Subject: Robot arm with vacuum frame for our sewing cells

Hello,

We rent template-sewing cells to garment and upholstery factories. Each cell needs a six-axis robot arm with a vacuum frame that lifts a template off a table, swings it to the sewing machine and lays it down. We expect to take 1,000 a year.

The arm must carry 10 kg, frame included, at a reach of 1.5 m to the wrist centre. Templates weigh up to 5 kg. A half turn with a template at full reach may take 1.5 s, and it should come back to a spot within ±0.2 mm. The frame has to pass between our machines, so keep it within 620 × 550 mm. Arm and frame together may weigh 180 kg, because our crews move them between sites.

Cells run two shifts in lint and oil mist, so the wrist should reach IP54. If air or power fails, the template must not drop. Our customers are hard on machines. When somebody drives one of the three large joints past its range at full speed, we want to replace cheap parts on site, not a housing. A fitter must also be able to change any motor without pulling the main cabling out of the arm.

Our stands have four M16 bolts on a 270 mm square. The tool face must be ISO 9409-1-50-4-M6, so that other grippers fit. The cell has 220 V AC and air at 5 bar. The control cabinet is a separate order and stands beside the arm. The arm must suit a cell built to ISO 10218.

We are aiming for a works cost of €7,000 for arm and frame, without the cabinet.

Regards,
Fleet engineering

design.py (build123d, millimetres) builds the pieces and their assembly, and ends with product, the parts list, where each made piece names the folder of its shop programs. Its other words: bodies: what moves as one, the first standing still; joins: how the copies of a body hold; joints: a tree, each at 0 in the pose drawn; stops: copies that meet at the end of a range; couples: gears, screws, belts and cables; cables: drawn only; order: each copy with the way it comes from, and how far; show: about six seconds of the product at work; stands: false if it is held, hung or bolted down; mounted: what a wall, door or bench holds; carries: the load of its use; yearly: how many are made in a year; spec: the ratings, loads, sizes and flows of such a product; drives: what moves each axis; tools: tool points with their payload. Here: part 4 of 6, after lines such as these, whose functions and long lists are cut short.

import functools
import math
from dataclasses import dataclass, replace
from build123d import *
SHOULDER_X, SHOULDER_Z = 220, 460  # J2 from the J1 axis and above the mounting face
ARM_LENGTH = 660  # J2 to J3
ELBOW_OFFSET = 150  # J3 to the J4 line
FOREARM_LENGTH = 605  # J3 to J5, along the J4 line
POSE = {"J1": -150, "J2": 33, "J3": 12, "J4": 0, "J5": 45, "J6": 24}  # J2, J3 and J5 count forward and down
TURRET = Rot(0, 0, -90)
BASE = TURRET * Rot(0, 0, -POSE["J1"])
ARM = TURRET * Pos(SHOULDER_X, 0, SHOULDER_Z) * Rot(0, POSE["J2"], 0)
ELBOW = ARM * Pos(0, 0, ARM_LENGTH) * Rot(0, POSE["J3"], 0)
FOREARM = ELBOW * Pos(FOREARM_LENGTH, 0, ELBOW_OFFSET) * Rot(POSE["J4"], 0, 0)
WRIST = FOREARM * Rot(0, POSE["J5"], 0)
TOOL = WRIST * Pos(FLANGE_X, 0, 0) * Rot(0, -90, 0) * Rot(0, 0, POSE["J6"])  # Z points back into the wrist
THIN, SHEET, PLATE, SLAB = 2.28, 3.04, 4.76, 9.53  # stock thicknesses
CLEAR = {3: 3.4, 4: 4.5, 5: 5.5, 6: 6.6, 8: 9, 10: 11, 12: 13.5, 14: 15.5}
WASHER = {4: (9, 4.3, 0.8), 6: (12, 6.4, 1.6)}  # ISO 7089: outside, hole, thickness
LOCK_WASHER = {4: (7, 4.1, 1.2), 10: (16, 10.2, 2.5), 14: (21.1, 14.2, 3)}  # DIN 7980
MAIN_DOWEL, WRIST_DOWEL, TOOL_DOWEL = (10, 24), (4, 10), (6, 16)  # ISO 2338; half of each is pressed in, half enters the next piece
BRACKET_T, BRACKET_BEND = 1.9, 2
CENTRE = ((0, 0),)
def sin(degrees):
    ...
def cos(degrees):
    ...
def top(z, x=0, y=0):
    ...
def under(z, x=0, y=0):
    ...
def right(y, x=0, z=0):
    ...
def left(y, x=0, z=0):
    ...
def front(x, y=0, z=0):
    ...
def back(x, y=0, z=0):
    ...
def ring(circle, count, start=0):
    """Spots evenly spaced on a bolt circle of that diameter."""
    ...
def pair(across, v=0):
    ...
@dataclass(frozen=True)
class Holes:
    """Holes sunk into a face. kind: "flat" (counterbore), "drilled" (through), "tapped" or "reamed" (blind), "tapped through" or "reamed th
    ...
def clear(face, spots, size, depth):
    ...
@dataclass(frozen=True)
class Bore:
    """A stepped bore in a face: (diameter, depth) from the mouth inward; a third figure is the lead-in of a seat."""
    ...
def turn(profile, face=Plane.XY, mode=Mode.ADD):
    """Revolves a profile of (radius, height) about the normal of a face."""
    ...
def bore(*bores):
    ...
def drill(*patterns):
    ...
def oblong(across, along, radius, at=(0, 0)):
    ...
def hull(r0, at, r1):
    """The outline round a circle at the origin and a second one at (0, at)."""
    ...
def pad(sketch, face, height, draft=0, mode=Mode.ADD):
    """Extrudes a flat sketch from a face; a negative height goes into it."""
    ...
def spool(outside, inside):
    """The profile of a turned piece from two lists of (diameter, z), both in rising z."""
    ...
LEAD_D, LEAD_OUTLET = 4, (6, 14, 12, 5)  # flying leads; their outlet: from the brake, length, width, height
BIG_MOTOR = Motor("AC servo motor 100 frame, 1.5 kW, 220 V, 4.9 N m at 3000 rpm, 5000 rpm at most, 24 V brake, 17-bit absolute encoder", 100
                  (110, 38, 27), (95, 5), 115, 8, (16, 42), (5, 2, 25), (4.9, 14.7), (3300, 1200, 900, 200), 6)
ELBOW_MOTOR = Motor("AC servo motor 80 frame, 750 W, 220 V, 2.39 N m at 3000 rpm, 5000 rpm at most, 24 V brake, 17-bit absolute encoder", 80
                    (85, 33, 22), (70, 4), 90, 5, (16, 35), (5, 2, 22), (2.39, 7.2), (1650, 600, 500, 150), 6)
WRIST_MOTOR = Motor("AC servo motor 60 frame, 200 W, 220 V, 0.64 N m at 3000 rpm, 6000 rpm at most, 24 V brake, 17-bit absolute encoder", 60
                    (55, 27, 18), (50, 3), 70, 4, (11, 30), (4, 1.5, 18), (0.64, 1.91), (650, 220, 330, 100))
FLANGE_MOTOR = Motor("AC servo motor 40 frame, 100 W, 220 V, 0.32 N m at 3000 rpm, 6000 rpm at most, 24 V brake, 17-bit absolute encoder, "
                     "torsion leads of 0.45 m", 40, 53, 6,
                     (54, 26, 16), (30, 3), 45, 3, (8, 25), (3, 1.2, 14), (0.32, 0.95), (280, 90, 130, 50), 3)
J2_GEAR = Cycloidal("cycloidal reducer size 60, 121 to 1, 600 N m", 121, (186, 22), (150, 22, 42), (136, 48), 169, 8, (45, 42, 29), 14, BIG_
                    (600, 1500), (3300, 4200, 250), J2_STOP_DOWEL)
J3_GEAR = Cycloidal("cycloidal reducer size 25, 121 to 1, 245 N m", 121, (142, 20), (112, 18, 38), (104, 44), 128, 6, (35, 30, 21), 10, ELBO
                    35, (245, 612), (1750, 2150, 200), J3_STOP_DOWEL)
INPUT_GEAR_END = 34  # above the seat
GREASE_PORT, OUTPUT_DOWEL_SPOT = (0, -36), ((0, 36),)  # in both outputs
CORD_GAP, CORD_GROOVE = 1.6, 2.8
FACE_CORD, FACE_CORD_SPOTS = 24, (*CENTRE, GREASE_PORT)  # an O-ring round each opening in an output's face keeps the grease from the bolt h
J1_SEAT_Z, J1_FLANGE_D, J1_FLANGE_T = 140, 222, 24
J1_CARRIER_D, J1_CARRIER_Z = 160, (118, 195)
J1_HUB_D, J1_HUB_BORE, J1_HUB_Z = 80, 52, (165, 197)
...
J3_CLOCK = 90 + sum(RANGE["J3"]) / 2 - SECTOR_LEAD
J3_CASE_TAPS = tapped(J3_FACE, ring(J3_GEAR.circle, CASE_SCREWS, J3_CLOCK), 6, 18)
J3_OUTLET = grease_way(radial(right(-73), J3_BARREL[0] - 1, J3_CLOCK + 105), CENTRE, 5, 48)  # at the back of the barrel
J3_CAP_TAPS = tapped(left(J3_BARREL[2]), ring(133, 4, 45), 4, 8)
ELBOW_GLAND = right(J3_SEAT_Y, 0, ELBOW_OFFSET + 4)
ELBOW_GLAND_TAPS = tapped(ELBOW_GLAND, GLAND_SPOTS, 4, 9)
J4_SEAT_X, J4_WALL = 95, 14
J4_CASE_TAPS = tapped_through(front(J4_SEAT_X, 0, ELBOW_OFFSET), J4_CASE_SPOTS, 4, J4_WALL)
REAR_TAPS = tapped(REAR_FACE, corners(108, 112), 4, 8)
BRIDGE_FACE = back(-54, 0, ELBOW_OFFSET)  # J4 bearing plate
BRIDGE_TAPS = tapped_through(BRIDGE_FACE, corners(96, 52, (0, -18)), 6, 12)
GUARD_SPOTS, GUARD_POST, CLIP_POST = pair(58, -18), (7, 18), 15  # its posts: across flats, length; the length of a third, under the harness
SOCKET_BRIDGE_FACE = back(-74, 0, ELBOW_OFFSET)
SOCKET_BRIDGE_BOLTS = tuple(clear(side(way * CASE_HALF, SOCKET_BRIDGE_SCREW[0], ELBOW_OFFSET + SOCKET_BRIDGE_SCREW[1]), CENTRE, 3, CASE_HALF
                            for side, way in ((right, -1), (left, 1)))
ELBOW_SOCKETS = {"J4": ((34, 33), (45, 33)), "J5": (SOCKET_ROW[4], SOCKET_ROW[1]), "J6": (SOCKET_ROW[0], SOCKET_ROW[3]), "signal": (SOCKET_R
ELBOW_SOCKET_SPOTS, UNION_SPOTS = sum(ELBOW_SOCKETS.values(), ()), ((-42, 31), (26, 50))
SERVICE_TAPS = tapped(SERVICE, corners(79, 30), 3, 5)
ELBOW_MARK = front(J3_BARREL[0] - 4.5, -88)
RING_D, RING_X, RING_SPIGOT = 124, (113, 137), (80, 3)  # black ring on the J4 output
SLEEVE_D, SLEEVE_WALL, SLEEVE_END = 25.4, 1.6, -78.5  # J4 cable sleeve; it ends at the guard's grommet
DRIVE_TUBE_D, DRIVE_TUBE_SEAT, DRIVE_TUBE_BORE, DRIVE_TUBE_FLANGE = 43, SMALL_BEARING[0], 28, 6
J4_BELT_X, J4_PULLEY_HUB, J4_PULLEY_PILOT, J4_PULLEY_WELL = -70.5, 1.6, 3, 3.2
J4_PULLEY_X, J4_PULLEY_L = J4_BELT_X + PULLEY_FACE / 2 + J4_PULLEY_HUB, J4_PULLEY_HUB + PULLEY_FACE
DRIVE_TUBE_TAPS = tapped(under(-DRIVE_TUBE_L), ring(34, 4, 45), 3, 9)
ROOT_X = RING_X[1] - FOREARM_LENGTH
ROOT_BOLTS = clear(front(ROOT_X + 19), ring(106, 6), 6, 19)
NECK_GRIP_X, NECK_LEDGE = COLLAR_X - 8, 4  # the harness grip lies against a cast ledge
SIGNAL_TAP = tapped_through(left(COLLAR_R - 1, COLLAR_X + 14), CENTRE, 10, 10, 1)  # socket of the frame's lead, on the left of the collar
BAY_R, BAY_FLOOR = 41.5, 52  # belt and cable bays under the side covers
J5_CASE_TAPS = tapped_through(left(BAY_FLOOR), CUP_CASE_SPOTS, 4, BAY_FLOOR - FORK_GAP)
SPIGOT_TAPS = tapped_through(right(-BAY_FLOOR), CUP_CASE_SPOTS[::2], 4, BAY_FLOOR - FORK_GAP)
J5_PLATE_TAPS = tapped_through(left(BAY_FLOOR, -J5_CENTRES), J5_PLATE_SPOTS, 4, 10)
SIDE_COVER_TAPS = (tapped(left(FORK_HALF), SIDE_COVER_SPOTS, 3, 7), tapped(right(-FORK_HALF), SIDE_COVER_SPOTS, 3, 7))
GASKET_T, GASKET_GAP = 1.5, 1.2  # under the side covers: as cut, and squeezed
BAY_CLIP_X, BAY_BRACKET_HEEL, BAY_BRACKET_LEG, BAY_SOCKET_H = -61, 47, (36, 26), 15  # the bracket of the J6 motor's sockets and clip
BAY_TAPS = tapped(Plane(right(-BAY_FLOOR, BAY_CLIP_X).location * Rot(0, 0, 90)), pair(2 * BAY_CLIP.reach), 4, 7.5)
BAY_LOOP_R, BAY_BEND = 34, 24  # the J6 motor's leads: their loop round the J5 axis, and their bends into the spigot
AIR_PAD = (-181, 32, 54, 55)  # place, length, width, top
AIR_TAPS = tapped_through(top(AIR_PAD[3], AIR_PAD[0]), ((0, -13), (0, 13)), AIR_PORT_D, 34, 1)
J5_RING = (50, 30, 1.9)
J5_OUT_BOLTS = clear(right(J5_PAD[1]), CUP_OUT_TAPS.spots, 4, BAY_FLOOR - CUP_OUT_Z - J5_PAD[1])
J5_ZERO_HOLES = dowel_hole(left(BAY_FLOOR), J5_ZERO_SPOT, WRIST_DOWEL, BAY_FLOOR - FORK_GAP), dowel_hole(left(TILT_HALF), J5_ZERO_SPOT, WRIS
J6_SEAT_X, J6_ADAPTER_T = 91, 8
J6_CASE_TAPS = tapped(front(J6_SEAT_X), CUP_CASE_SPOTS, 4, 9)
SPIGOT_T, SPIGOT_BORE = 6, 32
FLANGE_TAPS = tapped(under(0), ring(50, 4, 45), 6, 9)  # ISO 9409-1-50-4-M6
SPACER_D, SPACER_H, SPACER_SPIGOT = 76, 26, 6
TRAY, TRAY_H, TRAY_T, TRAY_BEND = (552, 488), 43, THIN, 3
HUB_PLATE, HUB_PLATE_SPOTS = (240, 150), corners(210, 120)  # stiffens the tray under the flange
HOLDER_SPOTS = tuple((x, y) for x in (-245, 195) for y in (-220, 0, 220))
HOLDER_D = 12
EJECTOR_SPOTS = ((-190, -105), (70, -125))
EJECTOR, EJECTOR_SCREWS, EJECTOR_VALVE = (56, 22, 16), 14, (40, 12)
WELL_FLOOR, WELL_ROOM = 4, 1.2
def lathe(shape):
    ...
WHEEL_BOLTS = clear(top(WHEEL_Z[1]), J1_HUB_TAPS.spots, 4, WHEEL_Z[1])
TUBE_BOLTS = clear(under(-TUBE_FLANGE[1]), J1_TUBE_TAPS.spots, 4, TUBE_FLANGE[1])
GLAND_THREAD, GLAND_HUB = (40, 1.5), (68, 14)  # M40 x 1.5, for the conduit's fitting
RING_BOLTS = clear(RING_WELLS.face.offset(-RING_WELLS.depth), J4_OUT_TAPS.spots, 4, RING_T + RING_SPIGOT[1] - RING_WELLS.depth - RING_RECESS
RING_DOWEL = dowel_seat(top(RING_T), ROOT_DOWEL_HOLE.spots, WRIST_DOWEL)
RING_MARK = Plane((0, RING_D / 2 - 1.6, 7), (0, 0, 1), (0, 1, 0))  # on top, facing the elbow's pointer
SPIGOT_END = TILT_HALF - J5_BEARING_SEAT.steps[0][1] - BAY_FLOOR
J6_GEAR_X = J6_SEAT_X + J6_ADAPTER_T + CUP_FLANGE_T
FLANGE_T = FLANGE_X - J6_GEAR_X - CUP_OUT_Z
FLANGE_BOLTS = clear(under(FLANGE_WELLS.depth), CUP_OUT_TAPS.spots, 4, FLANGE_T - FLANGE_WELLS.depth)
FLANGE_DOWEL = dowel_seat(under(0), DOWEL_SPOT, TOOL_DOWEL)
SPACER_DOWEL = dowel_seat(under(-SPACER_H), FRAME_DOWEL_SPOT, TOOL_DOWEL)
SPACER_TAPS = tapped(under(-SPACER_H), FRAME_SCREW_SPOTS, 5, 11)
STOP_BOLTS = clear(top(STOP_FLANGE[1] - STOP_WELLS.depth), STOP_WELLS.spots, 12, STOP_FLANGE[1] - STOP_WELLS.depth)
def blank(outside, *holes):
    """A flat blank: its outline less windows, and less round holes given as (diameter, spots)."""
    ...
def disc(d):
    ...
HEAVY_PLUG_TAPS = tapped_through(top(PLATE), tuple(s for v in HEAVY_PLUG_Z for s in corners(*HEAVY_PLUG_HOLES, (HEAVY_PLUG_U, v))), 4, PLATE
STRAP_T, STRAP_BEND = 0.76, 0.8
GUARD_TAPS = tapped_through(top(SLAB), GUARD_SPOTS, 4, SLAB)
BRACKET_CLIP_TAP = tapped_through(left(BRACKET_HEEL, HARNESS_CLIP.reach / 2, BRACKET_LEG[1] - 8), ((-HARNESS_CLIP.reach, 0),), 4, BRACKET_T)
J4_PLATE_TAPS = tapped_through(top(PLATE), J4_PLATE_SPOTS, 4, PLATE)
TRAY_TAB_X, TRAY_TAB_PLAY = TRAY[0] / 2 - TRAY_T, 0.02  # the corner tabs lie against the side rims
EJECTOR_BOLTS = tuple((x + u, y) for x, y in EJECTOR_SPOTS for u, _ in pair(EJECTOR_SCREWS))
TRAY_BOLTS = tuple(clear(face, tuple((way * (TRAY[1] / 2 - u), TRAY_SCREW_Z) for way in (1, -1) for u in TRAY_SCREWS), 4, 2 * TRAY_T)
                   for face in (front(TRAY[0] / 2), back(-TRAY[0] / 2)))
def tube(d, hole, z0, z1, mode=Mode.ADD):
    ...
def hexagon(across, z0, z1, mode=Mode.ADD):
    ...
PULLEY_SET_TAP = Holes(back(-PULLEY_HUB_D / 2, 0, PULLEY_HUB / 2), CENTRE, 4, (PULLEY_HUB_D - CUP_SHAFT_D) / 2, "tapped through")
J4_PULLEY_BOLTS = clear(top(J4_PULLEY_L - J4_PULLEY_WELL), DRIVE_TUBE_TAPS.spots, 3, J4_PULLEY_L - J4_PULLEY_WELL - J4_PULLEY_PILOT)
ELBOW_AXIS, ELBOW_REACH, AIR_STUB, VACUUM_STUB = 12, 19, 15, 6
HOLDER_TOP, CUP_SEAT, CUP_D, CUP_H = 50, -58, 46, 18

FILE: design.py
def make_cup_holder():
    """Sprung stem in a threaded bush; the bush's collar lies under the deck."""
    with BuildPart() as holder:
        tube(HOLDER_D, 0, -TRAY_T, 12)
        hexagon(17, -TRAY_T - 6, -TRAY_T)
        tube(8, 0, CUP_SEAT, HOLDER_TOP)
        tube(HOLDER_D, 0, -30, -TRAY_T)
        hexagon(10, 24, HOLDER_TOP)
        hexagon(22, CUP_SEAT, CUP_SEAT + 12)
        turn([(0, CUP_SEAT), (4, CUP_SEAT), (4, CUP_SEAT - 3), (5, CUP_SEAT - 3), (4, CUP_SEAT - 6), (0, CUP_SEAT - 6)])
        tube(3, 0, CUP_SEAT - 6, HOLDER_TOP, Mode.SUBTRACT)
        tube(5, 0, HOLDER_TOP - 8, HOLDER_TOP, Mode.SUBTRACT)
    return holder.part


def make_suction_cup():
    with BuildPart() as cup:
        turn([(4, 0), (14, 0), (14, -7), (CUP_D / 2, 1 - CUP_H), (CUP_D / 2, -CUP_H), (13, -12), (4, -11), (4, -6), (5, -3), (4, -3)])
    return cup.part


def make_ejector():
    """Vacuum ejector: air comes in at +X, one suction port faces -X and two face -Y, the silencer stands on top.

    Its release valve and vacuum switch lie along +Y."""
    length, width, high = EJECTOR
    with BuildPart() as ejector:
        pad(oblong(length, width, 3), top(0), high)
        pad(oblong(EJECTOR_VALVE[0], EJECTOR_VALVE[1] + 2, 1, (0, (width + EJECTOR_VALVE[1]) / 2 - 1)), top(1), high - 2)
        pad(disc(10), top(high, -18), 26)
        pad(disc(13), front(length / 2, 0, high / 2), 10)
        pad(disc(10), back(-length / 2, 0, high / 2), 8)
        for x in (-18, 18):
            pad(disc(10), right(-width / 2, x, high / 2), 8)
        drill(clear(top(high), pair(EJECTOR_SCREWS), 4, high))
    return ejector.part


# Conduit fitting with a cable gland. The cone of its nut closes the body's fingers on the insert, from 44 to 41: a seventh of the rubber's section,
# 0.6 MPa, or 55 N on a line of 5. A shoulder in the body and one in the nut keep the insert in. The fingers are drawn closed
FITTING = "straight fitting M40 x 1.5 for corrugated conduit 42, with strain relief: clamping nut and multi-hole insert of 60 Shore A, holes to order"
FITTING_D, FITTING_L, FITTING_BORE, FITTING_SOCKET = 52, 40, 35, 16
FITTING_HEX, NUT_THREAD = (50, 5), (48, 1.5, 12)  # across flats, height; diameter, pitch, end
GRIP_D, GRIP_Z, FINGER_CONE = 41, 9, ((46, 17), (43, 21))
FITTING_LATCH = (16, 12, 3)  # width, length, height


def make_straight_fitting():
    (across, high), (d, _, end) = FITTING_HEX, NUT_THREAD
    with BuildPart() as fitting:
        tube(GLAND_THREAD[0], 0, -12, 0)
        hexagon(across, 0, high)
        lathe(([(d, high), (d, end), (FINGER_CONE[0][0], end), *FINGER_CONE], [(0, high), (0, GRIP_Z + GRIP_L)]))
        bore(Bore(top(GRIP_Z + GRIP_L), ((GRIP_D, GRIP_L), (FITTING_BORE, FITTING_L))))
        for angle in range(0, 180, 30):
            pad(oblong(d, 1, 0).rotate(Axis.Z, angle), top(end), GRIP_L, mode=Mode.SUBTRACT)
    return fitting.part


def make_gland_nut():
    """Its outer end takes the conduit, which swivels behind a latch."""
    foot, (d, _, end), shoulder, (wide, long, high) = FITTING_HEX[1] + 1, NUT_THREAD, GRIP_Z + GRIP_L + 0.5, FITTING_LATCH
    with BuildPart() as nut:
        turn([(0, foot), (FITTING_D / 2, foot), (FITTING_D / 2, 22), (FITTING_D / 2 - 1.5, 23), (FITTING_D / 2 - 1.5, FITTING_L - 8),
              (FITTING_D / 2, FITTING_L - 7), (FITTING_D / 2, FITTING_L), (0, FITTING_L)])
        pad(oblong(wide, long, 2, (0, FITTING_L - long / 2)), front(0), FITTING_D / 2 + high)
        turn(spool([(d, foot), (d, end + 2), (d - 1, end + 2), *FINGER_CONE, (FINGER_CONE[1][0], shoulder), (FITTING_BORE, shoulder),
                    (FITTING_BORE, FITTING_L - FITTING_SOCKET), (CONDUIT_D + 0.6, FITTING_L - FITTING_SOCKET), (CONDUIT_D + 0.6, FITTING_L)],
                   [(0, foot), (0, FITTING_L)]), mode=Mode.SUBTRACT)
    return nut.part


def make_grip(outside, *links):
    """A rubber insert with a hole for each line that goes on to these links."""
    with BuildPart() as grip:
        tube(outside, SIGNAL_D, 0, GRIP_L)
        for to, *lines in (*MOTOR_LINES, AIR_LINES):
            if to in links:
                drill(*(Holes(top(GRIP_L), ring(2 * (INNER_LAY if to == "forearm" else OUTER_LAY), 1, angle), d, GRIP_L) for angle, d in lines))
    return grip.part


def make_clip(clip):
    r = clip.bore / 2
    with BuildPart() as loop:
        pad(oblong(clip.reach + clip.width / 2, clip.width, 0, (clip.reach / 2 + clip.width / 4, 0)), top(0), clip.leg)
        turn([(0, 0), (clip.high, 0), (clip.high, clip.width), (0, clip.width)], right(clip.width / 2, 0, clip.high))
        turn([(0, 0), (r, 0), (r, clip.width), (0, clip.width)], right(clip.width / 2, 0, clip.high), Mode.SUBTRACT)
        drill(Holes(top(clip.leg), ((clip.reach, 0),), clip.hole, clip.leg))
    return loop.part


def make_cell():
    with BuildPart() as cell:
        tube(CELL_D, 0, 0, CELL_L)
        fillet(cell.edges().filter_by(GeomType.CIRCLE), 0.8)
    return cell.part


def make_cell_pad():
    with BuildPart() as foam:
        pad(oblong(CELL_LIP[0], CELL_LIP[0], 1), top(0), CELL_PAD)
    return foam.part


TERMINAL_T = 0.8


def make_ring_terminal():
    with BuildPart() as terminal:
        pad(blank(hull(4.25, 9, 2), (4.3, CENTRE)), top(0), TERMINAL_T)
        pad(disc(4.9), left(7.8, 0, 2.5), 10.5)
    return terminal.part


def make_dowel(d, length):
    with BuildPart() as dowel:
        tube(d, 0, 0, length)
        chamfer(dowel.edges().filter_by(GeomType.CIRCLE), 0.1 * d)
    return dowel.part


# ================================================================ places
FLIP = Rot(180, 0, 0)


def on(frame, face, lift=0, angle=0):
    """The place on a face of a link, lifted off it and turned about its normal."""
    return frame * face.location * Pos(0, 0, lift) * Rot(0, 0, angle)


def at(frame, holes, lift=0):
    return [frame * place for place in holes.places(lift)]


PLUG_PLATE_AT = on(BASE, PLUG_PLATE_TAPS.face)
SOCKETS_AT = [PLUG_PLATE_AT * Pos(HEAVY_PLUG_U, v, PLATE) for v in HEAVY_PLUG_Z]
BULKHEADS_AT = [PLUG_PLATE_AT * Pos(*spot, PLATE) for spot in AIR_PORTS]
EARTHS_AT = [PLUG_PLATE_AT * Pos(*EARTH_SPOT) * FLIP * Rot(0, 0, 90), on(BASE, BASE_EARTH_TAP.face, angle=90)]
BASE_CLIP_AT = BASE * Rot(0, 0, BASE_CLIP_ANGLE) * Pos(TWIST_LOOP_R, 0, FLOOR_TAPS.face.origin.Z) * Rot(0, 0, 180)
CLIP_NUT_AT = BASE_CLIP_AT * Pos(BASE_CLIP.reach, 0, BASE_CLIP.leg)
PANEL_AT = on(BASE, PANEL_FACE)
PANEL_INSIDE = PANEL_AT * Rot(0, 180, 0)
BOARD_SEAT = PANEL_INSIDE * Pos(*BOARD_AT)
CELL_PADS_AT = [*(PANEL_INSIDE * Pos(0, CELL_V + way * (CELL_L / 2 + CELL_GAP), CELL_D / 2 + 1) * Rot(90 * way, 0, 0) for way in (1, -1)),
                *(PANEL_INSIDE * Pos(*spot, CELL_CLAMP[1]) * FLIP for spot in pair(CELL_D, CELL_V))]
CELLS_AT = [PANEL_INSIDE * Pos(u, CELL_V - CELL_L / 2, CELL_D / 2) * Rot(-90, 0, 0) for u, _ in pair(CELL_D)]

TUBE_AT = TURRET * Pos(0, 0, J1_CARRIER_Z[0])
WHEEL_AT = TURRET * Pos(0, 0, J1_HUB_Z[1])
J1_MOTOR = on(TURRET, J1_MOTOR_FACE) * FLIP
J1_ROTOR = J1_MOTOR * Rot(0, 0, 180 / PINION_TEETH)
END_WASHER = (22, CLEAR[6], 3)
J2_MOTOR = on(TURRET, J2_MOTOR_FACE) * FLIP * Rot(0, 0, 180)
J2_CASE, J2_OUTPUT = on(TURRET, J2_FACE, angle=J2_CLOCK), on(ARM, right(J2_SEAT_Y))
J3_MOTOR = on(ELBOW, J3_MOTOR_FACE) * FLIP * Rot(0, 0, 90)
J3_CASE, J3_OUTPUT = on(ELBOW, J3_FACE, angle=J3_CLOCK), on(ARM, right(J3_SEAT_Y, 0, ARM_LENGTH))
J2_INPUT, J3_INPUT = J2_MOTOR * Pos(0, 0, J2_GEAR.motor_seat), J3_MOTOR * Pos(0, 0, J3_GEAR.motor_seat)
GLANDS_AT = [on(TURRET, TURRET_GLAND), on(ELBOW, ELBOW_GLAND)]
FITTINGS_AT = [place * Pos(0, 0, GLAND_HUB[1]) for place in GLANDS_AT]
BRACKET_AT = on(TURRET, BRACKET_FACE)
CLAMPS_AT = [ARM * Pos(0, y, z - CLAMP[2] / 2) for z, y in zip(CLAMP_Z, CLAMP_Y)]

J4_CASE = on(ELBOW, front(J4_SEAT_X, 0, ELBOW_OFFSET))
J4_OUTPUT, RING_AT, SLEEVE_AT = (on(FOREARM, front(x - FOREARM_LENGTH)) for x in (J4_SEAT_X, RING_X[0], SLEEVE_END))
DRIVE_TUBE_AT = J4_CASE * Pos(0, 0, J4_IN_Z)
BRIDGE_AT = on(ELBOW, BRIDGE_FACE)
J4_MOTOR = BRIDGE_AT * Pos(0, -J4_CENTRES, -PLATE)
J4_ENCODER = J4_MOTOR * Rot(0, 0, -70)  # its plugs point to the right
J4_TIE_AT, J4_TIE_LEADS = J4_MOTOR * Pos(0, 0, -68) * Rot(0, 180, 0), (20, 15)
J4_ROTOR = J4_MOTOR * Rot(0, 0, 180 / MOTOR_TEETH)
J4_PULLEY_AT = on(ELBOW, back(J4_PULLEY_X, 0, ELBOW_OFFSET))
J4_BELT_AT = on(ELBOW, back(J4_BELT_X, 0, ELBOW_OFFSET - J4_CENTRES), angle=90)
J4_PULLEY_SEAT, J5_PULLEY_SEAT = BRIDGE_FACE.origin.X + PLATE - J4_BELT_X - PULLEY_MID, CUP_FLANGE_T + 1  # along the shafts
POSTS_AT = at(BRIDGE_AT, GUARD_TAPS)
GUARD_AT = BRIDGE_AT * Pos(0, 0, SLAB + GUARD_POST[1])
CLIP_POST_AT, GUARD_SCREW_AT = at(BRIDGE_AT, GUARD_TAPS, GUARD_POST[1] + BRACKET_T)
HARNESS_CLIPS_AT = [on(BRACKET_AT, BRACKET_CLIP_TAP.face, angle=180), CLIP_POST_AT * Pos(-HARNESS_CLIP.reach, 0, CLIP_POST)]
SOCKET_BRIDGE_AT = on(ELBOW, SOCKET_BRIDGE_FACE)
UNIONS_AT = [SOCKET_BRIDGE_AT * Pos(*spot) for spot in UNION_SPOTS]
MARKS_AT = {"turret": on(TURRET, TURRET_MARK), "J2": on(ARM, ARM_MARKS[0]), "J3": on(ARM, ARM_MARKS[1]), "elbow": on(ELBOW, ELBOW_MARK),
            "J4": on(RING_AT, RING_MARK)}

J5_CASE, J5_OUTPUT = on(FOREARM, left(BAY_FLOOR)), on(WRIST, left(BAY_FLOOR))
J5_PLATE_AT = on(FOREARM, left(BAY_FLOOR, -J5_CENTRES))
J5_MOTOR = J5_PLATE_AT * Rot(0, 0, 90)
PULLEYS_AT = [J4_ROTOR * Pos(0, 0, J4_PULLEY_SEAT), *(place * Pos(0, 0, J5_PULLEY_SEAT) for place in (J5_MOTOR, J5_CASE))]
J5_RING_AT = on(WRIST, J5_OUT_BOLTS.face)
ZERO_PLUG_AT = at(FOREARM, J5_ZERO_HOLES[0])[0]
SPIGOT_AT = on(FOREARM, right(-BAY_FLOOR))
GASKETS_AT, SIDE_COVERS_AT = ([on(FOREARM, taps.face, lift) for taps in SIDE_COVER_TAPS] for lift in (0, GASKET_GAP))
BAY_BRACKET_AT, BAY_CLIP_AT = (on(FOREARM, BAY_TAPS.face, lift) for lift in (0, BRACKET_T))
BAY_SOCKETS_AT = [on(BAY_BRACKET_AT, right(BAY_BRACKET_HEEL - BRACKET_T, *spot), angle=180) for spot in pair(CONNECTOR_PITCH, BAY_SOCKET_H)[::-1]]
CONNECTORS_AT = [*(SOCKET_BRIDGE_AT * Pos(*spot) for spot in ELBOW_SOCKET_SPOTS), *BAY_SOCKETS_AT]
AIR_ELBOWS_AT = [place * Rot(0, 0, angle) for place, angle in zip(at(FOREARM, AIR_TAPS), (-35, 35))]
SIGNAL_AT = on(FOREARM, SIGNAL_TAP.face, angle=-90)
BIG_BEARINGS_AT = [WHEEL_AT * Pos(0, 0, WHEEL_Z[1] - BIG_BEARING[2]), SPIGOT_AT * Pos(0, 0, SPIGOT_END)]
SMALL_BEARING_AT = BRIDGE_AT * Pos(0, 0, SLAB - SMALL_BEARING[2])
J6_MOTOR = on(WRIST, front(J6_SEAT_X))
J6_TIE_AT = J6_MOTOR * Pos(0, 0, -60)
J6_CORDS_AT = [J6_MOTOR * Pos(0, 0, z) for z in (J6_CORD_RECESS[1] / 2, J6_ADAPTER_T - J6_CORD_RECESS[1] / 2)]
J6_CASE, J6_OUTPUT = on(WRIST, front(J6_GEAR_X)) * FLIP, TOOL * Pos(0, 0, FLANGE_T + CUP_OUT_Z)

DECK = TOOL * Pos(0, 0, -SPACER_H)
TRAY_AT = DECK * FLIP
HOLDERS_AT = [DECK * Pos(*spot) for spot in HOLDER_SPOTS]
HOLDER_ELBOW_ANGLES = (25, -75, -60, 175, -85, -80)
HOLDER_ELBOWS_AT = [place * Pos(0, 0, HOLDER_TOP) * Rot(0, 0, angle) for place, angle in zip(HOLDERS_AT, HOLDER_ELBOW_ANGLES)]
EJECTORS_AT = [DECK * Pos(*spot) for spot in EJECTOR_SPOTS]
TRAY_NUTS_AT = [place * FLIP for holes in TRAY_BOLTS for place in at(TRAY_AT, holes, -2 * TRAY_T - TRAY_TAB_PLAY)]
EJECTOR_NUTS_AT = [DECK * Pos(*spot, -TRAY_T) * FLIP for spot in EJECTOR_BOLTS]
HUB_NUTS_AT = [DECK * Pos(*spot, -TRAY_T - PLATE) * FLIP for spot in HUB_PLATE_SPOTS]
TOOL_NUTS_AT = TRAY_NUTS_AT + HUB_NUTS_AT + EJECTOR_NUTS_AT
PLUGS_AT = [*at(TURRET, J1_INLET[0]), *at(TURRET, J1_OUTLET), *(on(ARM, floor) * Pos(*GREASE_PORT) for floor in (J2_FLOOR, J3_FLOOR)),
            *at(J6_OUTPUT, J6_PORT)]
VENTS_AT = [*at(TURRET, J2_OUTLET[0]), *at(ELBOW, J3_OUTLET[0])]
J2_SECTOR_AT, J3_SECTOR_AT = (case * Pos(0, 0, gear.flange[1]) * Rot(0, 0, SECTOR_LEAD) for case, gear in ((J2_CASE, J2_GEAR), (J3_CASE, J3_GEAR)))
J2_DOGS_AT, J3_DOGS_AT = ([on(ARM, stop.floor, angle=BUFFER_ANGLE), on(ARM, stop.floor, stop.dog_t, -BUFFER_ANGLE) * FLIP] for stop in (J2_STOP, J3_STOP))
J2_BUFFERS_AT, J3_BUFFERS_AT = ([on(dog, stop.socket.face, -stop.socket.depth) for dog in dogs]
                                for stop, dogs in ((J2_STOP, J2_DOGS_AT), (J3_STOP, J3_DOGS_AT)))

FACE_CORDS_AT = [output * Pos(*centre, gear.output[1] - CORD_GAP / 2) for output, gear in ((J2_OUTPUT, J2_GEAR), (J3_OUTPUT, J3_GEAR))
                 for centre in FACE_CORD_SPOTS]
DOWELS = {  # size; for each copy, the piece that it is pressed into, that piece's place, and the hole
    "Main dowel": (MAIN_DOWEL, (("J1 reducer carrier-1", TURRET, J1_DOWEL), ("J2 reducer output-1", J2_OUTPUT, J2_GEAR.dowel),
                                ("J3 reducer output-1", J3_OUTPUT, J3_GEAR.dowel))),
    **{f"{joint} stop dowel": (gear.pin, [(f"{joint} reducer case-1", case, replace(gear.pin_seats, spots=(one,))) for one in gear.pin_seats.spots])
       for joint, gear, case in (("J2", J2_GEAR, J2_CASE), ("J3", J3_GEAR, J3_CASE))},
    "Wrist dowel": (WRIST_DOWEL, (("J4 reducer output-1", J4_OUTPUT, J4_DOWEL), ("J4 ring-1", RING_AT, RING_DOWEL),
                                  ("J5 reducer output-1", J5_OUTPUT, CUP_DOWEL), ("J6 reducer output-1", J6_OUTPUT, CUP_DOWEL))),
    "Tool dowel": (TOOL_DOWEL, (("Tool flange-1", TOOL, FLANGE_DOWEL), ("Tool spacer-1", TOOL, SPACER_DOWEL))),
}
DOWELS_AT = {name: [at(frame, hole, -size[1] / 2)[0] for _, frame, hole in seats] for name, (size, seats) in DOWELS.items()}
DOWEL_HOLDERS = {f"{name}-{k}": piece for name, (_, seats) in DOWELS.items() for k, (piece, _, _) in enumerate(seats, 1)}


def motor_screws(place, motor, lift=0):
    return at(place, clear(under(-motor.flange), motor.spots, motor.screw, 0), lift)


# Cap screws are class 12.9, zinc-flake coated. Every screw without a lock washer or lock nut gets medium threadlocker,
# but for those of hood, caps and rear cover: they get a cyanoacrylate locker made for plastics, and are only drawn up until they seat.
LOCKED, WASHED = LOCK_WASHER[4][2], LOCK_WASHER[4][2] + WASHER[4][2]  # what lies under a head
CAP, BUTTON, GRUB = "ISO4762", "ISO7380", "ISO4026"
SCREWS = {  # what they hold: size, body, places
    "floor plate": ((BUTTON, 5, 10), "base", at(BASE, FLOOR_TAPS, SHEET)),
    "plug plate": ((CAP, 5, 12), "base", at(BASE, PLUG_PLATE_TAPS, PLATE)),
    "sockets": ((CAP, 4, 8), "base", at(PLUG_PLATE_AT, HEAVY_PLUG_TAPS, 4)),
    "plate's earth": ((CAP, 4, 6), "base", [EARTHS_AT[0] * Pos(0, 0, TERMINAL_T + LOCKED)]),
    "base's earth": ((CAP, 4, 8), "base", [EARTHS_AT[1] * Pos(0, 0, TERMINAL_T + LOCKED)]),
    "base clip": ((BUTTON, 6, 12), "base", [BASE_CLIP_AT * Pos(BASE_CLIP.reach, 0, -SHEET) * FLIP]),
    "battery panel": ((CAP, 4, 10), "base", at(BASE, PANEL_TAPS, PLATE)),
    "board": ((BUTTON, 3, 10), "base", [BOARD_SEAT * Pos(*spot, STANDOFF + BOARD_T) for spot in BOARD_SPOTS]),
    "cell clamp": ((BUTTON, 3, 5), "base", [PANEL_INSIDE * Pos(*spot, STRAP_T) for spot in CELL_CLAMP_SPOTS]),
    "J1 case": ((CAP, 10, 40), "base", at(BASE, J1_CASE_TAPS, J1_FLANGE_T)),
    "J1 carrier": ((CAP, 8, 80), "turret", at(TURRET, J1_BOLT_TAPS, J1_CARRIER_Z[1] - J1_BOLT_SEAT)),
    "J1 tube": ((CAP, 4, 12), "turret", at(TUBE_AT, TUBE_BOLTS)),
    "J1 centre gear": ((CAP, 4, 35), "J1 centre gear", at(WHEEL_AT, WHEEL_BOLTS)),
    "J1 pinion": ((CAP, 6, 16), "J1 rotor", [J1_ROTOR * Pos(0, 0, PINION_Z[2] + END_WASHER[2])]),
    "J1 motor": ((CAP, 8, 25), "turret", motor_screws(J1_MOTOR, BIG_MOTOR)),
    "stop block": ((CAP, 12, 30), "turret", at(on(TURRET, STOP_BLOCK_TAPS.face), STOP_BOLTS)),
    "clip bracket": ((CAP, 5, 10), "turret", at(TURRET, BRACKET_TAPS, BRACKET_T)),
    "turret clip": ((BUTTON, 4, 8), "turret", at(BRACKET_AT, BRACKET_CLIP_TAP, HARNESS_CLIP.leg)),
    "transport holes": ((CAP, 10, 16), "turret", at(TURRET, LIFT_TAPS[0]) + at(TURRET, LIFT_TAPS[1])),
    "hood": ((CAP, 5, 10), "turret", at(TURRET, HOOD_TAPS, WELL_FLOOR)),
    "turret flange": ((CAP, 4, 12), "turret", at(TURRET, TURRET_GLAND_TAPS, GLAND_T)),
    "J2 case": ((CAP, 8, 40), "turret", at(TURRET, J2_CASE_TAPS, J2_GEAR.flange[1])[SECTOR_SCREWS:]),
    "J2 sector": ((CAP, 8, 50), "turret", at(TURRET, J2_CASE_TAPS, J2_GEAR.flange[1] + SECTOR_FLOOR)[:SECTOR_SCREWS]),
    "J2 motor": ((CAP, 8, 20), "turret", motor_screws(J2_MOTOR, BIG_MOTOR)),
    "J2 input gear": ((CAP, 6, 45), "J2 rotor", [J2_INPUT * Pos(0, 0, INPUT_GEAR_END)]),
    "J2 cap": ((CAP, 5, 10), "turret", at(TURRET, J2_CAP_TAPS, WELL_FLOOR)),
    "J2 output": ((CAP, 14, 55), "upper arm", at(ARM, clear(J2_FLOOR, J2_GEAR.bolt_spots, 14, 0), BOLT_PLATE[14][1] + LOCK_WASHER[14][2])),
    "J3 output": ((CAP, 10, 50), "upper arm", at(ARM, clear(J3_FLOOR, J3_GEAR.bolt_spots, 10, 0), BOLT_PLATE[10][1] + LOCK_WASHER[10][2])),
    "J2 dog": ((BUTTON, 6, 30), "upper arm", at(ARM, J2_STOP.dog_taps, J2_STOP.dog_t)),
    "J3 dog": ((BUTTON, 6, 25), "upper arm", at(ARM, J3_STOP.dog_taps, J3_STOP.dog_t)),
    "conduit clamps": ((CAP, 5, 20), "upper arm",
                       [on(ARM, right(y)) * Pos(*spot) for z, y in zip(CLAMP_Z, CLAMP_SEAT) for spot in pair(CLAMP_SCREWS, z)]),
    "J3 case": ((CAP, 6, 35), "elbow", at(ELBOW, J3_CASE_TAPS, J3_GEAR.flange[1])[SECTOR_SCREWS:]),
    "J3 sector": ((CAP, 6, 45), "elbow", at(ELBOW, J3_CASE_TAPS, J3_GEAR.flange[1] + SECTOR_FLOOR)[:SECTOR_SCREWS]),
    "J3 motor": ((CAP, 5, 16), "elbow", motor_screws(J3_MOTOR, ELBOW_MOTOR)),
    "J3 input gear": ((CAP, 6, 45), "J3 rotor", [J3_INPUT * Pos(0, 0, INPUT_GEAR_END)]),
    "J3 cap": ((CAP, 4, 10), "elbow", at(ELBOW, J3_CAP_TAPS, WELL_FLOOR)),
    "elbow flange": ((CAP, 4, 12), "elbow", at(ELBOW, ELBOW_GLAND_TAPS, GLAND_T)),
    "rear cover": ((CAP, 4, 10), "elbow", at(ELBOW, REAR_TAPS, WELL_FLOOR)),
    "service plate": ((BUTTON, 3, 6), "elbow", at(ELBOW, SERVICE_TAPS, THIN)),
    "J4 case": ((CAP, 4, 20), "elbow", at(ELBOW, J4_CASE_TAPS, J4_FLANGE_T)),
    "J4 bearing plate": ((CAP, 6, 20), "elbow", at(ELBOW, BRIDGE_TAPS, SLAB)),
    "J4 motor plate": ((CAP, 4, 16), "elbow", at(J4_MOTOR, J4_PLATE_TAPS, SLAB + WASHED)),
    "J4 motor": ((CAP, 4, 12), "elbow", motor_screws(J4_MOTOR, WRIST_MOTOR, LOCKED)),
    "J4 drive tube": ((CAP, 4, 12), "J4 input", at(J4_CASE, J4_IN_TAPS, DRIVE_TUBE_FLANGE)),
    "J4 pulley": ((CAP, 3, 12), "J4 input", at(DRIVE_TUBE_AT, DRIVE_TUBE_TAPS, J4_PULLEY_BOLTS.depth)),
    "guard": ((BUTTON, 4, 8), "elbow", [GUARD_SCREW_AT]),
    "guard clip": ((BUTTON, 4, 8), "elbow", [CLIP_POST_AT * Pos(0, 0, CLIP_POST + HARNESS_CLIP.leg)]),
    **{f"{side} ear": ((BUTTON, 3, 16), "elbow", at(ELBOW, holes)) for side, holes in zip(("right", "left"), SOCKET_BRIDGE_BOLTS)},
    "J4 ring": ((CAP, 4, 16), "forearm", at(RING_AT, RING_BOLTS)),
    "forearm": ((CAP, 6, 40), "forearm", at(FOREARM, ROOT_BOLTS, WASHER[6][2])),
    "J5 case": ((CAP, 4, 20), "forearm", at(FOREARM, J5_CASE_TAPS, CUP_FLANGE_T)),
    "J5 spigot": ((CAP, 4, 16), "forearm", at(FOREARM, SPIGOT_TAPS, SPIGOT_T)),
    "J5 motor plate": ((CAP, 4, 16), "forearm", at(FOREARM, J5_PLATE_TAPS, PLATE + WASHED)),
    "J5 motor": ((CAP, 4, 12), "forearm", motor_screws(J5_MOTOR, WRIST_MOTOR, LOCKED)),
    "bay bracket": ((BUTTON, 4, 8), "forearm", at(FOREARM, BAY_TAPS, BRACKET_T)[:1]),
    "bay clip": ((BUTTON, 4, 10), "forearm", at(FOREARM, BAY_TAPS, BRACKET_T + BAY_CLIP.leg)[1:]),
    "left cover": ((BUTTON, 3, 8), "forearm", at(FOREARM, SIDE_COVER_TAPS[0], GASKET_GAP + SHEET)),
    "right cover": ((BUTTON, 3, 8), "forearm", at(FOREARM, SIDE_COVER_TAPS[1], GASKET_GAP + SHEET)),
    "J5 output": ((CAP, 4, 16), "wrist", at(WRIST, J5_OUT_BOLTS, J5_RING[2])),
    "J6 case": ((CAP, 4, 25), "wrist", at(WRIST, J6_CASE_TAPS, J6_GEAR_X - J6_SEAT_X)),
    "J6 motor": ((CAP, 3, 12), "wrist", motor_screws(J6_MOTOR, FLANGE_MOTOR)),
    "J6 wave generator": ((CAP, FLANGE_MOTOR.end_screw, 10), "J6 rotor", [J6_CASE * Pos(0, 0, WAVE_END) * FLIP]),
    "tool flange": ((CAP, 4, 16), "tool", at(TOOL, FLANGE_BOLTS)),
    "tool": ((CAP, 6, 40), "tool", at(TOOL, FLANGE_TAPS, SPACER_H + TRAY_T + PLATE)),
    "spacer": ((CAP, 5, 16), "tool", at(TOOL, SPACER_TAPS, TRAY_T + PLATE)),
    "hub plate": ((BUTTON, 4, 12), "tool", [DECK * Pos(*spot) for spot in HUB_PLATE_SPOTS]),
    "tray front": ((BUTTON, 4, 10), "tool", at(TRAY_AT, TRAY_BOLTS[0])),
    "tray rear": ((BUTTON, 4, 10), "tool", at(TRAY_AT, TRAY_BOLTS[1])),
    "ejectors": ((CAP, 4, 25), "tool", [DECK * Pos(*spot, EJECTOR[2]) for spot in EJECTOR_BOLTS]),
    **{f"{body} pulley": ((GRUB, 4, 5), body, at(place, PULLEY_SET_TAP, -0.5))
       for body, place in zip(("J4 rotor", "J5 rotor", "J5 input"), PULLEYS_AT)},
    **{f"{mark} mark": ((BUTTON, 3, 6), body, [place * Pos(*spot, THIN) for spot in MARK_SPOTS])
       for (mark, place), body in zip(MARKS_AT.items(), ("turret", "upper arm", "upper arm", "elbow", "forearm"))},
}
UNDER_HEADS = {  # washer: how far below the head it lies, and under which screws
    "Washer M4": (WASHED, ("J4 motor plate", "J5 motor plate")),
    "Lock washer M4": (LOCKED, ("plate's earth", "base's earth", "J4 motor", "J4 motor plate", "J5 motor", "J5 motor plate")),
    "Washer M6": (WASHER[6][2], ("forearm",)),
    "Lock washer M10": (LOCK_WASHER[10][2], ("J3 output",)),
    "Lock washer M14": (LOCK_WASHER[14][2], ("J2 output",)),
}


def screw_name(standard, d, length):
    return {CAP: "Cap", BUTTON: "Button", GRUB: "Set"}[standard] + f" screw M{d}x{length}"


def screw_places(*size):
    return [place for one, _, places in SCREWS.values() if one == size for place in places]


def copies(name, last, first=1):
    return [f"{name}-{k}" for k in range(first, last + 1)]


def screws(use):
    """The copies that hold one thing; they are numbered through each size."""
    uses, (size, _, places) = list(SCREWS), SCREWS[use]
    before = sum(len(SCREWS[other][2]) for other in uses[:uses.index(use)] if SCREWS[other][0] == size)
    return copies(screw_name(*size), before + len(places), before + 1)


def washer_places(name):
    below, uses = UNDER_HEADS[name]
    return [place * Pos(0, 0, -below) for use in uses for place in SCREWS[use][2]]


def washers(use):
    """The copies of each washer that lies under these screws, the lowest first."""
    stack = []
    for name, (_, uses) in UNDER_HEADS.items():
        if use in uses:
            before = sum(len(SCREWS[other][2]) for other in uses[:uses.index(use)])
            stack.append(copies(name, before + len(SCREWS[use][2]), before + 1))
    return stack


def motor_parts(name, k=1):
    return [f"{name} motor {part}-{k}" for part in ("stator", "brake", "encoder", "rotor")]


def connectors(first, last):
    return [*copies("Lead socket", last, first), *copies("Lead plug", last, first)]


def fitting_parts(k):
    return [f"{name}-{k}" for name in ("Straight conduit fitting", "Harness grip", "Gland nut")]


def bearing_parts(name, k=1):
    return [f"Bearing {name} {part}-{k}" for part in ("outer ring", "balls", "inner ring")]


def xyz(vector):
    return [round(v, 4) for v in vector]


def spot(frame, *point):
    return xyz((frame * Pos(*point)).position)


def way(frame, *direction):
    return xyz((frame * Pos(*direction)).position - frame.position)


def put(names, frame, travel):
    """An assembly step along the Z axis of a place; a negative travel comes from the other side."""
    return {"put": names if isinstance(names, list) else [names], "from": way(frame, 0, 0, math.copysign(1, travel)), "travel": abs(travel)}


def steer(name, frame, *moves):
    return {"put": [name], "path": [way(frame, *move) for move in moves]}


def screwed(use, travel=20):
    size, _, places = SCREWS[use]
    return put(screws(use), places[0], size[2] + travel)


def group(name, *steps):
    return {"group": name, "steps": [{"put": steps[0] if isinstance(steps[0], list) else [steps[0]]}, *steps[1:]]}


def fitted(name, frame, use, travel=40):
    """A piece, and the washers and screws that hold it."""
    return put(name, frame, travel), *(put(layer, SCREWS[use][2][0], 20) for layer in washers(use)), screwed(use)


def plugs(first, last, travel):
    frame = PLUGS_AT[first - 1]
    return put(copies("Sealing ring", last, first), frame, travel), put(copies("Grease plug", last, first), frame, travel)


def pinned(name, k, travel=20):
    return put(f"{name}-{k}", DOWELS_AT[name][k - 1], travel)


# ================================================================ harness
def node(body, frame, point, direction):
    """A point that a cable runs through, fast to a body."""
    return body, Vector(spot(frame, *point)), Vector(way(frame, *direction)).normalized()


def carried(side, before, after):
    """A sideways direction carried round a bend without twist."""
    (_, p, t), (_, q, u) = before, after
    chord = (q - p).normalized()
    side, t = side - chord * 2 * side.dot(chord), t - chord * 2 * t.dot(chord)
    normal = (u - t).normalized() if (u - t).length > 1e-6 else Vector()
    return side - normal * 2 * side.dot(normal)


def twisted(route, side, angle):
    """A sideways direction at each point of a route, carried along from the first and twisted evenly by so many degrees."""
    sides, lengths = [side], [0]
    for before, after in zip(route, route[1:]):
        sides.append(carried(sides[-1], before, after))
        lengths.append(lengths[-1] + (after[1] - before[1]).length)
    return [side.rotate(Axis((0, 0, 0), direction), angle * length / lengths[-1]) for (_, _, direction), side, length in zip(route, sides, lengths)]


def coil(route, radius, turns):
    """A coiled hose round a line, with so many turns between each two of its points."""
    nodes, side = [], route[0][2].cross(Vector(0, 0, 1)).normalized()
    before = route[0]
    for (body, p, t), (_, q, u), count in zip(route, route[1:], turns):
        span = (q - p).length
        for k in range(4 * count):
            s = k / (4 * count)
            middle = p * (1 + 2 * s) * (1 - s) ** 2 + t * span * s * (1 - s) ** 2 + q * s * s * (3 - 2 * s) + u * span * s * s * (s - 1)
            along = ((q - p) * 6 * s * (1 - s) + t * span * (1 - s) * (1 - 3 * s) + u * span * s * (3 * s - 2)).normalized()
            side = carried(side, before, (body, middle, along)) if nodes else side
            before, out = (body, middle, along), side * cos(90 * k) + along.cross(side) * sin(90 * k)
            nodes.append((body, middle + out * radius, (along.cross(out) * 2 * math.pi * radius + along * span / count).normalized()))
    return nodes


def cable(d, finish, *runs):
    return {"d": d, "finish": finish, "through": [[body, xyz(point), xyz(direction)] for run in runs for body, point, direction in run]}


def plugged(body, place, motor, which):
    mouth, direction = motor.socket(which)
    return [node(body, place, mouth, [-v for v in direction])]


def through(body, place, clip):
    """Both ends of a clip."""
    return [node(body, place, (0, side * clip.width / 2, clip.high), (0, 1, 0)) for side in (-1, 1)]


# The bundle is laid without twist at J1 = 0 and J4 = 0, and is held on both sides of these joints: 0.73 m apart at J1, 0.55 m at J4.
J1_RUN = [*through("base", BASE_CLIP_AT, BASE_CLIP),
          *(node("base", BASE * Rot(0, 0, BASE_CLIP_ANGLE - angle), (TWIST_LOOP_R, 0, 28), (0, -1, 0)) for angle in (75, 150, 220)),
          node("base", BASE, (-61, -47, 29), (-0.1, 1, 0.1)), node("base", BASE, (-38, 1, 51), (1, 0.5, 0.7)),
          node("base", BASE, (0, 0, 112), (0, 0, 1)), node("turret", TURRET, (0, 0, TUBE_TOP), (0, 0, 1))]
# The lower loop stands out beyond the arm's outer face, and swings clear of it through the whole range of J2.
LOWER_LOOP = [*(node("turret", FITTINGS_AT[0], (0, 0, z), (0, 0, 1)) for z in (FITTING_L - FITTING_SOCKET + 1, FITTING_L + 2)),
              node("turret", TURRET, (74, -266, 312), (1, -0.7, 0.3)), node("upper arm", ARM, (2, -244, 60), (0, 0.2, 1)),
              node("upper arm", ARM, (0, CLAMP_Y[0] + CONDUIT_D / 2, CLAMP_Z[0]), (0, 0, 1))]
UPPER_LOOP = [node("upper arm", ARM, (0, CLAMP_Y[1] + CONDUIT_D / 2, CLAMP_Z[1]), (0, 0, 1)),
              node("upper arm", ARM, (-7, -234, 610), (-0.25, -0.55, 1)), node("upper arm", ARM, (-18, -273, 699), (0.05, -0.1, 1)),
              node("elbow", ELBOW, (-19, -244, 119), (0.4, 1, 1)),
              *(node("elbow", FITTINGS_AT[1], (0, 0, z), (0, 0, -1)) for z in (FITTING_L + 2, FITTING_L - FITTING_SOCKET + 1))]
CONDUIT = [*LOWER_LOOP, node("upper arm", ARM, (0, -240, 340), (0, 0.03, 1)), *UPPER_LOOP]
GRIPS = [node("turret", FITTINGS_AT[0], (0, 0, GRIP_Z), (0, 0, 1)), node("elbow", FITTINGS_AT[1], (0, 0, GRIP_Z + GRIP_L), (0, 0, -1)),
         node("forearm", FOREARM, (NECK_GRIP_X - GRIP_L, 0, 0), (1, 0, 0))]  # where the bundle enters each
ARM_RUN = [node("turret", TURRET, (16, -46, 300), (0.42, -1, 0)), node("turret", GLANDS_AT[0], (0, 0, -22), (0, 0, 1)), GRIPS[0], *CONDUIT[1:-1], GRIPS[1],
           node("elbow", GLANDS_AT[1], (0, 0, -14), (0, 0, -1))]
# From their clip the wrist's lines make half a turn under the rear cover, and a quarter turn into the guard's grommet.
LOOP_R, LOOP_H = (HARNESS_CLIP.reach - GUARD_SPOTS[0][0]) / 2, BRACKET_T + CLIP_POST + HARNESS_CLIP.high
J4_RUN = [*through("elbow", HARNESS_CLIPS_AT[1] * Rot(0, 0, 180), HARNESS_CLIP),
          *(node("elbow", GUARD_AT * Pos(-LOOP_R, -LOOP_R, LOOP_H) * Rot(0, 0, angle), (-LOOP_R, 0, 0), (0, -1, 0)) for angle in (45, 90, 135, 180)),
          *(node("elbow", GUARD_AT * Pos(0, -LOOP_R, LOOP_H - LOOP_R) * Rot(-angle, 0, 0), (0, 0, LOOP_R), (0, 1, 0)) for angle in (45, 90)),
          node("forearm", FOREARM, (ROOT_X + 10, 0, 0), (1, 0, 0)), GRIPS[2], node("forearm", FOREARM, (NECK_GRIP_X, 0, 0), (1, 0, 0))]
TRUNK = [*J1_RUN, *ARM_RUN]
LAY = twisted(J1_RUN[::-1], Vector(way(TURRET, 1, 0, 0)), -POSE["J1"])[::-1]
LAY += twisted([J1_RUN[-1], *ARM_RUN], LAY[-1], CONDUIT_LAY)[1:]
J4_LAY = twisted(J4_RUN[::-1], Vector(way(FOREARM, 0, -1, 0)), -POSE["J4"])[::-1]
GRIPS_AT = [Plane(grip[1], (LAY + J4_LAY)[(TRUNK + J4_RUN).index(grip)], grip[2]).location for grip in GRIPS]
# The J6 motor's leads lie in a loop in the right bay, without twist at J5 = 0. They are free for 0.41 m from the bay's clip to the tie on the motor.
J5_RUN = [*through("forearm", BAY_CLIP_AT * Rot(0, 0, 180), BAY_CLIP), node("forearm", FOREARM, (-29, -67, -18), (1, -0.3, -1.5)),
          *(node("forearm", FOREARM * Rot(0, -angle, 0), (0, -69, -BAY_LOOP_R), (1, 0, 0)) for angle in (0, 60, 120, 180)),
          *(node("forearm", FOREARM * Pos(-52, 0, BAY_LOOP_R - BAY_BEND) * Rot(0, -angle, 0), (0, -80, BAY_BEND), (-1, 0, 0)) for angle in (0, 65, 130, 195)),
          *(node("forearm", FOREARM * Rot(0, -15, 0) * Pos(-BAY_BEND, BAY_BEND - 80) * Rot(0, 0, angle), (0, -BAY_BEND, 0), (1, 0, 0)) for angle in (0, 45, 90)),
          *(node("wrist", J6_TIE_AT, (-(FLANGE_MOTOR.frame + LEAD_D) / 2, 0, side * TIE[0] / 2), (0, 0, 1)) for side in (-1, 1))]
J5_LAY = twisted(J5_RUN[::-1], Vector(way(J6_MOTOR, 0, 1, 0)), -POSE["J5"])[::-1]


def strand(route, lay, angle, radius):
    """One line of a bundle."""
    return [(body, point + (side * cos(angle) + direction.cross(side) * sin(angle)) * radius, direction) for (body, point, direction), side in zip(route, lay)]


def trunk(to, angle, radius=None):
    """One line of the arm's harness, as far as the turret or the elbow."""
    radius = (INNER_LAY if to == "forearm" else OUTER_LAY) if radius is None else radius
    return strand(J1_RUN if to == "turret" else TRUNK, LAY, angle, radius)


def at_bridge(place, z, sense=1):
    return [node("elbow", SOCKET_BRIDGE_AT, (*place, z), (0, 0, sense))]


def over_shelf(place, z=CONNECTOR_Z[0]):
    """From the elbow's gland up over the shelf to the back of the socket bridge; the further left a line ends, the further forward it crosses."""
    ahead = (UNION_SPOTS[1][0] - place[0]) / 2
    rise = [node("elbow", ELBOW, (ahead - 14, -44, 184), (ahead / 40 - 0.6, 0.8, 1))]
    across = [node("elbow", ELBOW, (-9, 18, 199), (-1, 1, -0.2))] if place == UNION_SPOTS[0] else []
    return rise + across + at_bridge(place, z)


def to_wrist(place, angle, radius=INNER_LAY, z=CONNECTOR_Z[2]):
    """One line of the forearm's harness, from the socket bridge through J4."""
    start, line = at_bridge(place, z), strand(J4_RUN, J4_LAY, angle, radius)
    (_, plug, out), to_clip = start[0], line[0][1] - start[0][1]
    bend = to_clip.dot(out)
    along = (to_clip - out * bend).normalized()
    return [*start, ("elbow", plug + (out + along) * bend, along), *line]


def from_socket(which, k):
    return [node("base", SOCKETS_AT[which], (10 * k - 25, 0, -12), (0, 0, -1))]


def j6_lead(which):
    return [node("forearm", BAY_SOCKETS_AT[which], (0, 0, CONNECTOR_Z[2]), (0, 0, 1)), *strand(J5_RUN, J5_LAY, 180 * which, LEAD_D / 2),
            *plugged("wrist", J6_MOTOR, FLANGE_MOTOR, which)]

def motor_cables(which):
    """Power and brake (0) or encoder (1) cables of the six motors: the arm's harness, then J4's pigtail, the forearm's harness and J6's lead."""
    z, finish = (-1, 1)[which], ("black polyurethane", "green polyurethane")[which]
    j4, j5, j6 = (ELBOW_SOCKETS[joint][which] for joint in ("J4", "J5", "J6"))
    (_, j4_d), (j5_angle, j5_d), (j6_angle, j6_d) = (lines[1 + which] for lines in MOTOR_LINES[3:])
    held = lambda x, y: through("turret", HARNESS_CLIPS_AT[0] * Pos(x, 0, y), HARNESS_CLIP)
    into_bay = lambda high: [node("forearm", FOREARM, (-203, -8, high), (1, -0.45, 0)), node("forearm", FOREARM, (-180.5, -38, high), (0, -1, 0))]
    runs = [
        (held(*((4, 0), (0, 5.2))[which]), plugged("turret", J1_MOTOR, BIG_MOTOR, which)),
        (held(*((-4, 0), (0, -5.2))[which]),
         [node("turret", TURRET, (70, 4, 372 - 9 * z), (0.8, -0.2, 0.5)), node("turret", TURRET, (150, 8, SHOULDER_Z - 12 - 9 * z), (0.6, 0.7, 0.5))],
         plugged("turret", J2_MOTOR, BIG_MOTOR, which)),
        ([node("elbow", ELBOW, (-9 * z, -44, 102), (0, 0, -1)), node("elbow", ELBOW, (-9 * z, -44, 76), (0, 0, -1)),
          node("elbow", ELBOW, (-9 * z, -13, 47), (0, 1, 0))], plugged("elbow", J3_MOTOR, ELBOW_MOTOR, which)),
        (at_bridge(j4, CONNECTOR_Z[0]),), (over_shelf(j5),), (over_shelf(j6),),
    ]
    return [*(cable(lines[which][1], finish, from_socket(which, k), trunk(to, lines[which][0]), *run)
              for k, ((to, *lines), run) in enumerate(zip(MOTOR_LINES, runs))),
            cable(j4_d, finish, at_bridge(j4, CONNECTOR_Z[2]),
                  [node("elbow", SOCKET_BRIDGE_AT, (43 + 4 * z, 7 - z, 40), (0.1, -1, 0)),
                   *(node("elbow", BRIDGE_AT, (47, -19 - 3 * z, high), (0, 0, -1)) for high in (34, SLAB / 2)),
                   *(node("elbow", J4_TIE_AT, (-(WRIST_MOTOR.frame + j4_d) / 2, J4_TIE_LEADS[which], along), (0, 0, 1)) for along in (-12, 14))],
                  plugged("elbow", J4_ENCODER, WRIST_MOTOR, which)),
            cable(j5_d, finish, to_wrist(j5, j5_angle), into_bay(-9 * z), plugged("forearm", J5_MOTOR, WRIST_MOTOR, which)),
            cable(j6_d, finish, to_wrist(j6, j6_angle), into_bay(-2.5 * z),
                  [node("forearm", FOREARM, (-180.5, -56, -2.5 * z), (0, -1, 0)), node("forearm", FOREARM, (-159, -77, -2.5 * z), (1, 0, 0)),
                   node("forearm", BAY_SOCKETS_AT[which], (0, 0, CONNECTOR_Z[0]), (0, 0, 1))]),
            cable(j6_d, finish, j6_lead(which))]


def air_lines(k):
    y, angle, finish = AIR_TAPS.spots[k][1], AIR_LINES[1 + k][0], "blue polyurethane"
    return [cable(AIR_D, finish, [node("base", BULKHEADS_AT[k], (0, 0, -16), (0, 0, -1))], trunk(AIR_LINES[0], angle), over_shelf(UNION_SPOTS[k], UNION_Z[0])),
            cable(AIR_D, finish, to_wrist(UNION_SPOTS[k], angle, z=UNION_Z[1]),
                  [node("forearm", FOREARM, (AIR_PAD[0] - 26, 0.8 * y, 2), (1, 0, 0.15)), node("forearm", FOREARM, (AIR_PAD[0], y, 30), (0, 0, 1)),
                   node("forearm", AIR_ELBOWS_AT[k], (0, 0, -AIR_STUB), (0, 0, 1))])]


COIL_R = 19
LEAD_COIL_R = COIL_R - (AIR_D + SIGNAL_D) / 2  # the frame's lead is coiled with the second hose, turn for turn: 4.5 m, where J6 at its end asks 0.81
COILS = (  # middle line, turns from point to point, tail
    ([node("forearm", FOREARM, (-138, -44, 78), (1, -0.1, 0)), node("forearm", FOREARM, (0, -44, 79), (1, 0.05, -0.1)),
      node("wrist", WRIST, (25, -28, 90), (1, 0.1, 0.15)), node("tool", DECK, (105, -40, 62), (0.5, 0.1, -0.8)),
      node("tool", DECK, (148, 22, 23), (0.2, 1, 0)), node("tool", DECK, (152, 118, 50), (0, 0.1, 1)),
      node("tool", DECK, (125, 55, 80), (-0.5, -1, 0))], (8, 4, 5, 9, 12, 9),
     [node("tool", DECK, (50, 62, 62), (-1, 0.2, -0.4)), node("tool", DECK, (-70, 30, 10), (-0.5, -1, -0.1))]),
    ([node("forearm", FOREARM, (-125, 54, 78), (1, 0.35, 0)), node("forearm", FOREARM, (-94, 98, 78), (0.5, 0.8, -0.35)),
      node("forearm", FOREARM, (-76, 115, 36), (0.55, 0.05, -1)), node("wrist", WRIST, (46, 114, -32), (1, -0.1, 0)),
      node("wrist", WRIST, (112, 66, -28), (1, -0.3, 0.2)), node("tool", DECK, (34, 70, 23), (1, -0.2, 0)),
      node("tool", DECK, (88, 30, 23), (0.3, -1, 0)), node("tool", DECK, (92, -72, 24), (0.1, -1, 0))], (4, 3, 10, 7, 5, 8, 13),
     [node("tool", DECK, (140, -100, 12), (0, -1, -0.1))]),
)
COIL_ENDS = (3, 1)  # quarter turns that are pulled open at both ends of each coil
COIL_LEADS = (node("forearm", FOREARM, (-144, -28, 79), (0.8, 0.4, 1)), node("forearm", FOREARM, (-145, 26, 68), (0.8, -0.3, 0)))  # between air elbow and coil
VACUUM_WAYS = (  # for each cup: its ejector, the port there, and the points on its way
    (0, 1, ((-178, -178, 34), (-0.6, -0.5, 0.6))),
    (1, 0, ((-110, -62, 20), (-1, 0.15, 0.1)), ((-212, -58, 48), (-1, 0.3, 0.4))),
    (0, 0, ((-250, -82, 28), (0.2, 0.8, 0.6)), ((-205, 80, 24), (0, 1, 0))),
    (1, 1, ((92, -205, 36), (1, -0.3, 0.5))),
    (0, 2, ((-120, -165, 8), (1, 0, 0)), ((175, -160, 40), (0.7, 0.6, 0.3))),
    (1, 2, ((125, -172, 14), (1, 0.2, 0.2)), ((218, -60, 52), (0.1, 1, 0))),
)


def coiled_hose(k):
    middle, turns, tail = COILS[k]
    return cable(AIR_D, "#f8502c plastic", [node("forearm", AIR_ELBOWS_AT[k], (ELBOW_REACH, 0, ELBOW_AXIS), (1, 0, 0)), COIL_LEADS[k]],
                 coil(middle, COIL_R, turns)[COIL_ENDS[k]:-COIL_ENDS[k]], tail,
                 [node("tool", EJECTORS_AT[k], (EJECTOR[0] / 2 + 10, 0, EJECTOR[2] / 2), (-1, 0, 0))])


def vacuum_line(k):
    """From a port of an ejector to a cup holder. The three cups of each ejector span a triangle over the frame."""
    (length, width, high), (ejector, port, *ways) = EJECTOR, VACUUM_WAYS[k]
    ports = ((-length / 2 - 8, 0, high / 2), (-1, 0, 0)), *(((x, -width / 2 - 8, high / 2), (0, -1, 0)) for x in (-18, 18))
    return cable(VACUUM_D, "black plastic", [node("tool", EJECTORS_AT[ejector], *ports[port]), *(node("tool", DECK, *one) for one in ways),
                                             node("tool", HOLDER_ELBOWS_AT[k], (ELBOW_REACH, 0, ELBOW_AXIS), (-1, 0, 0))])
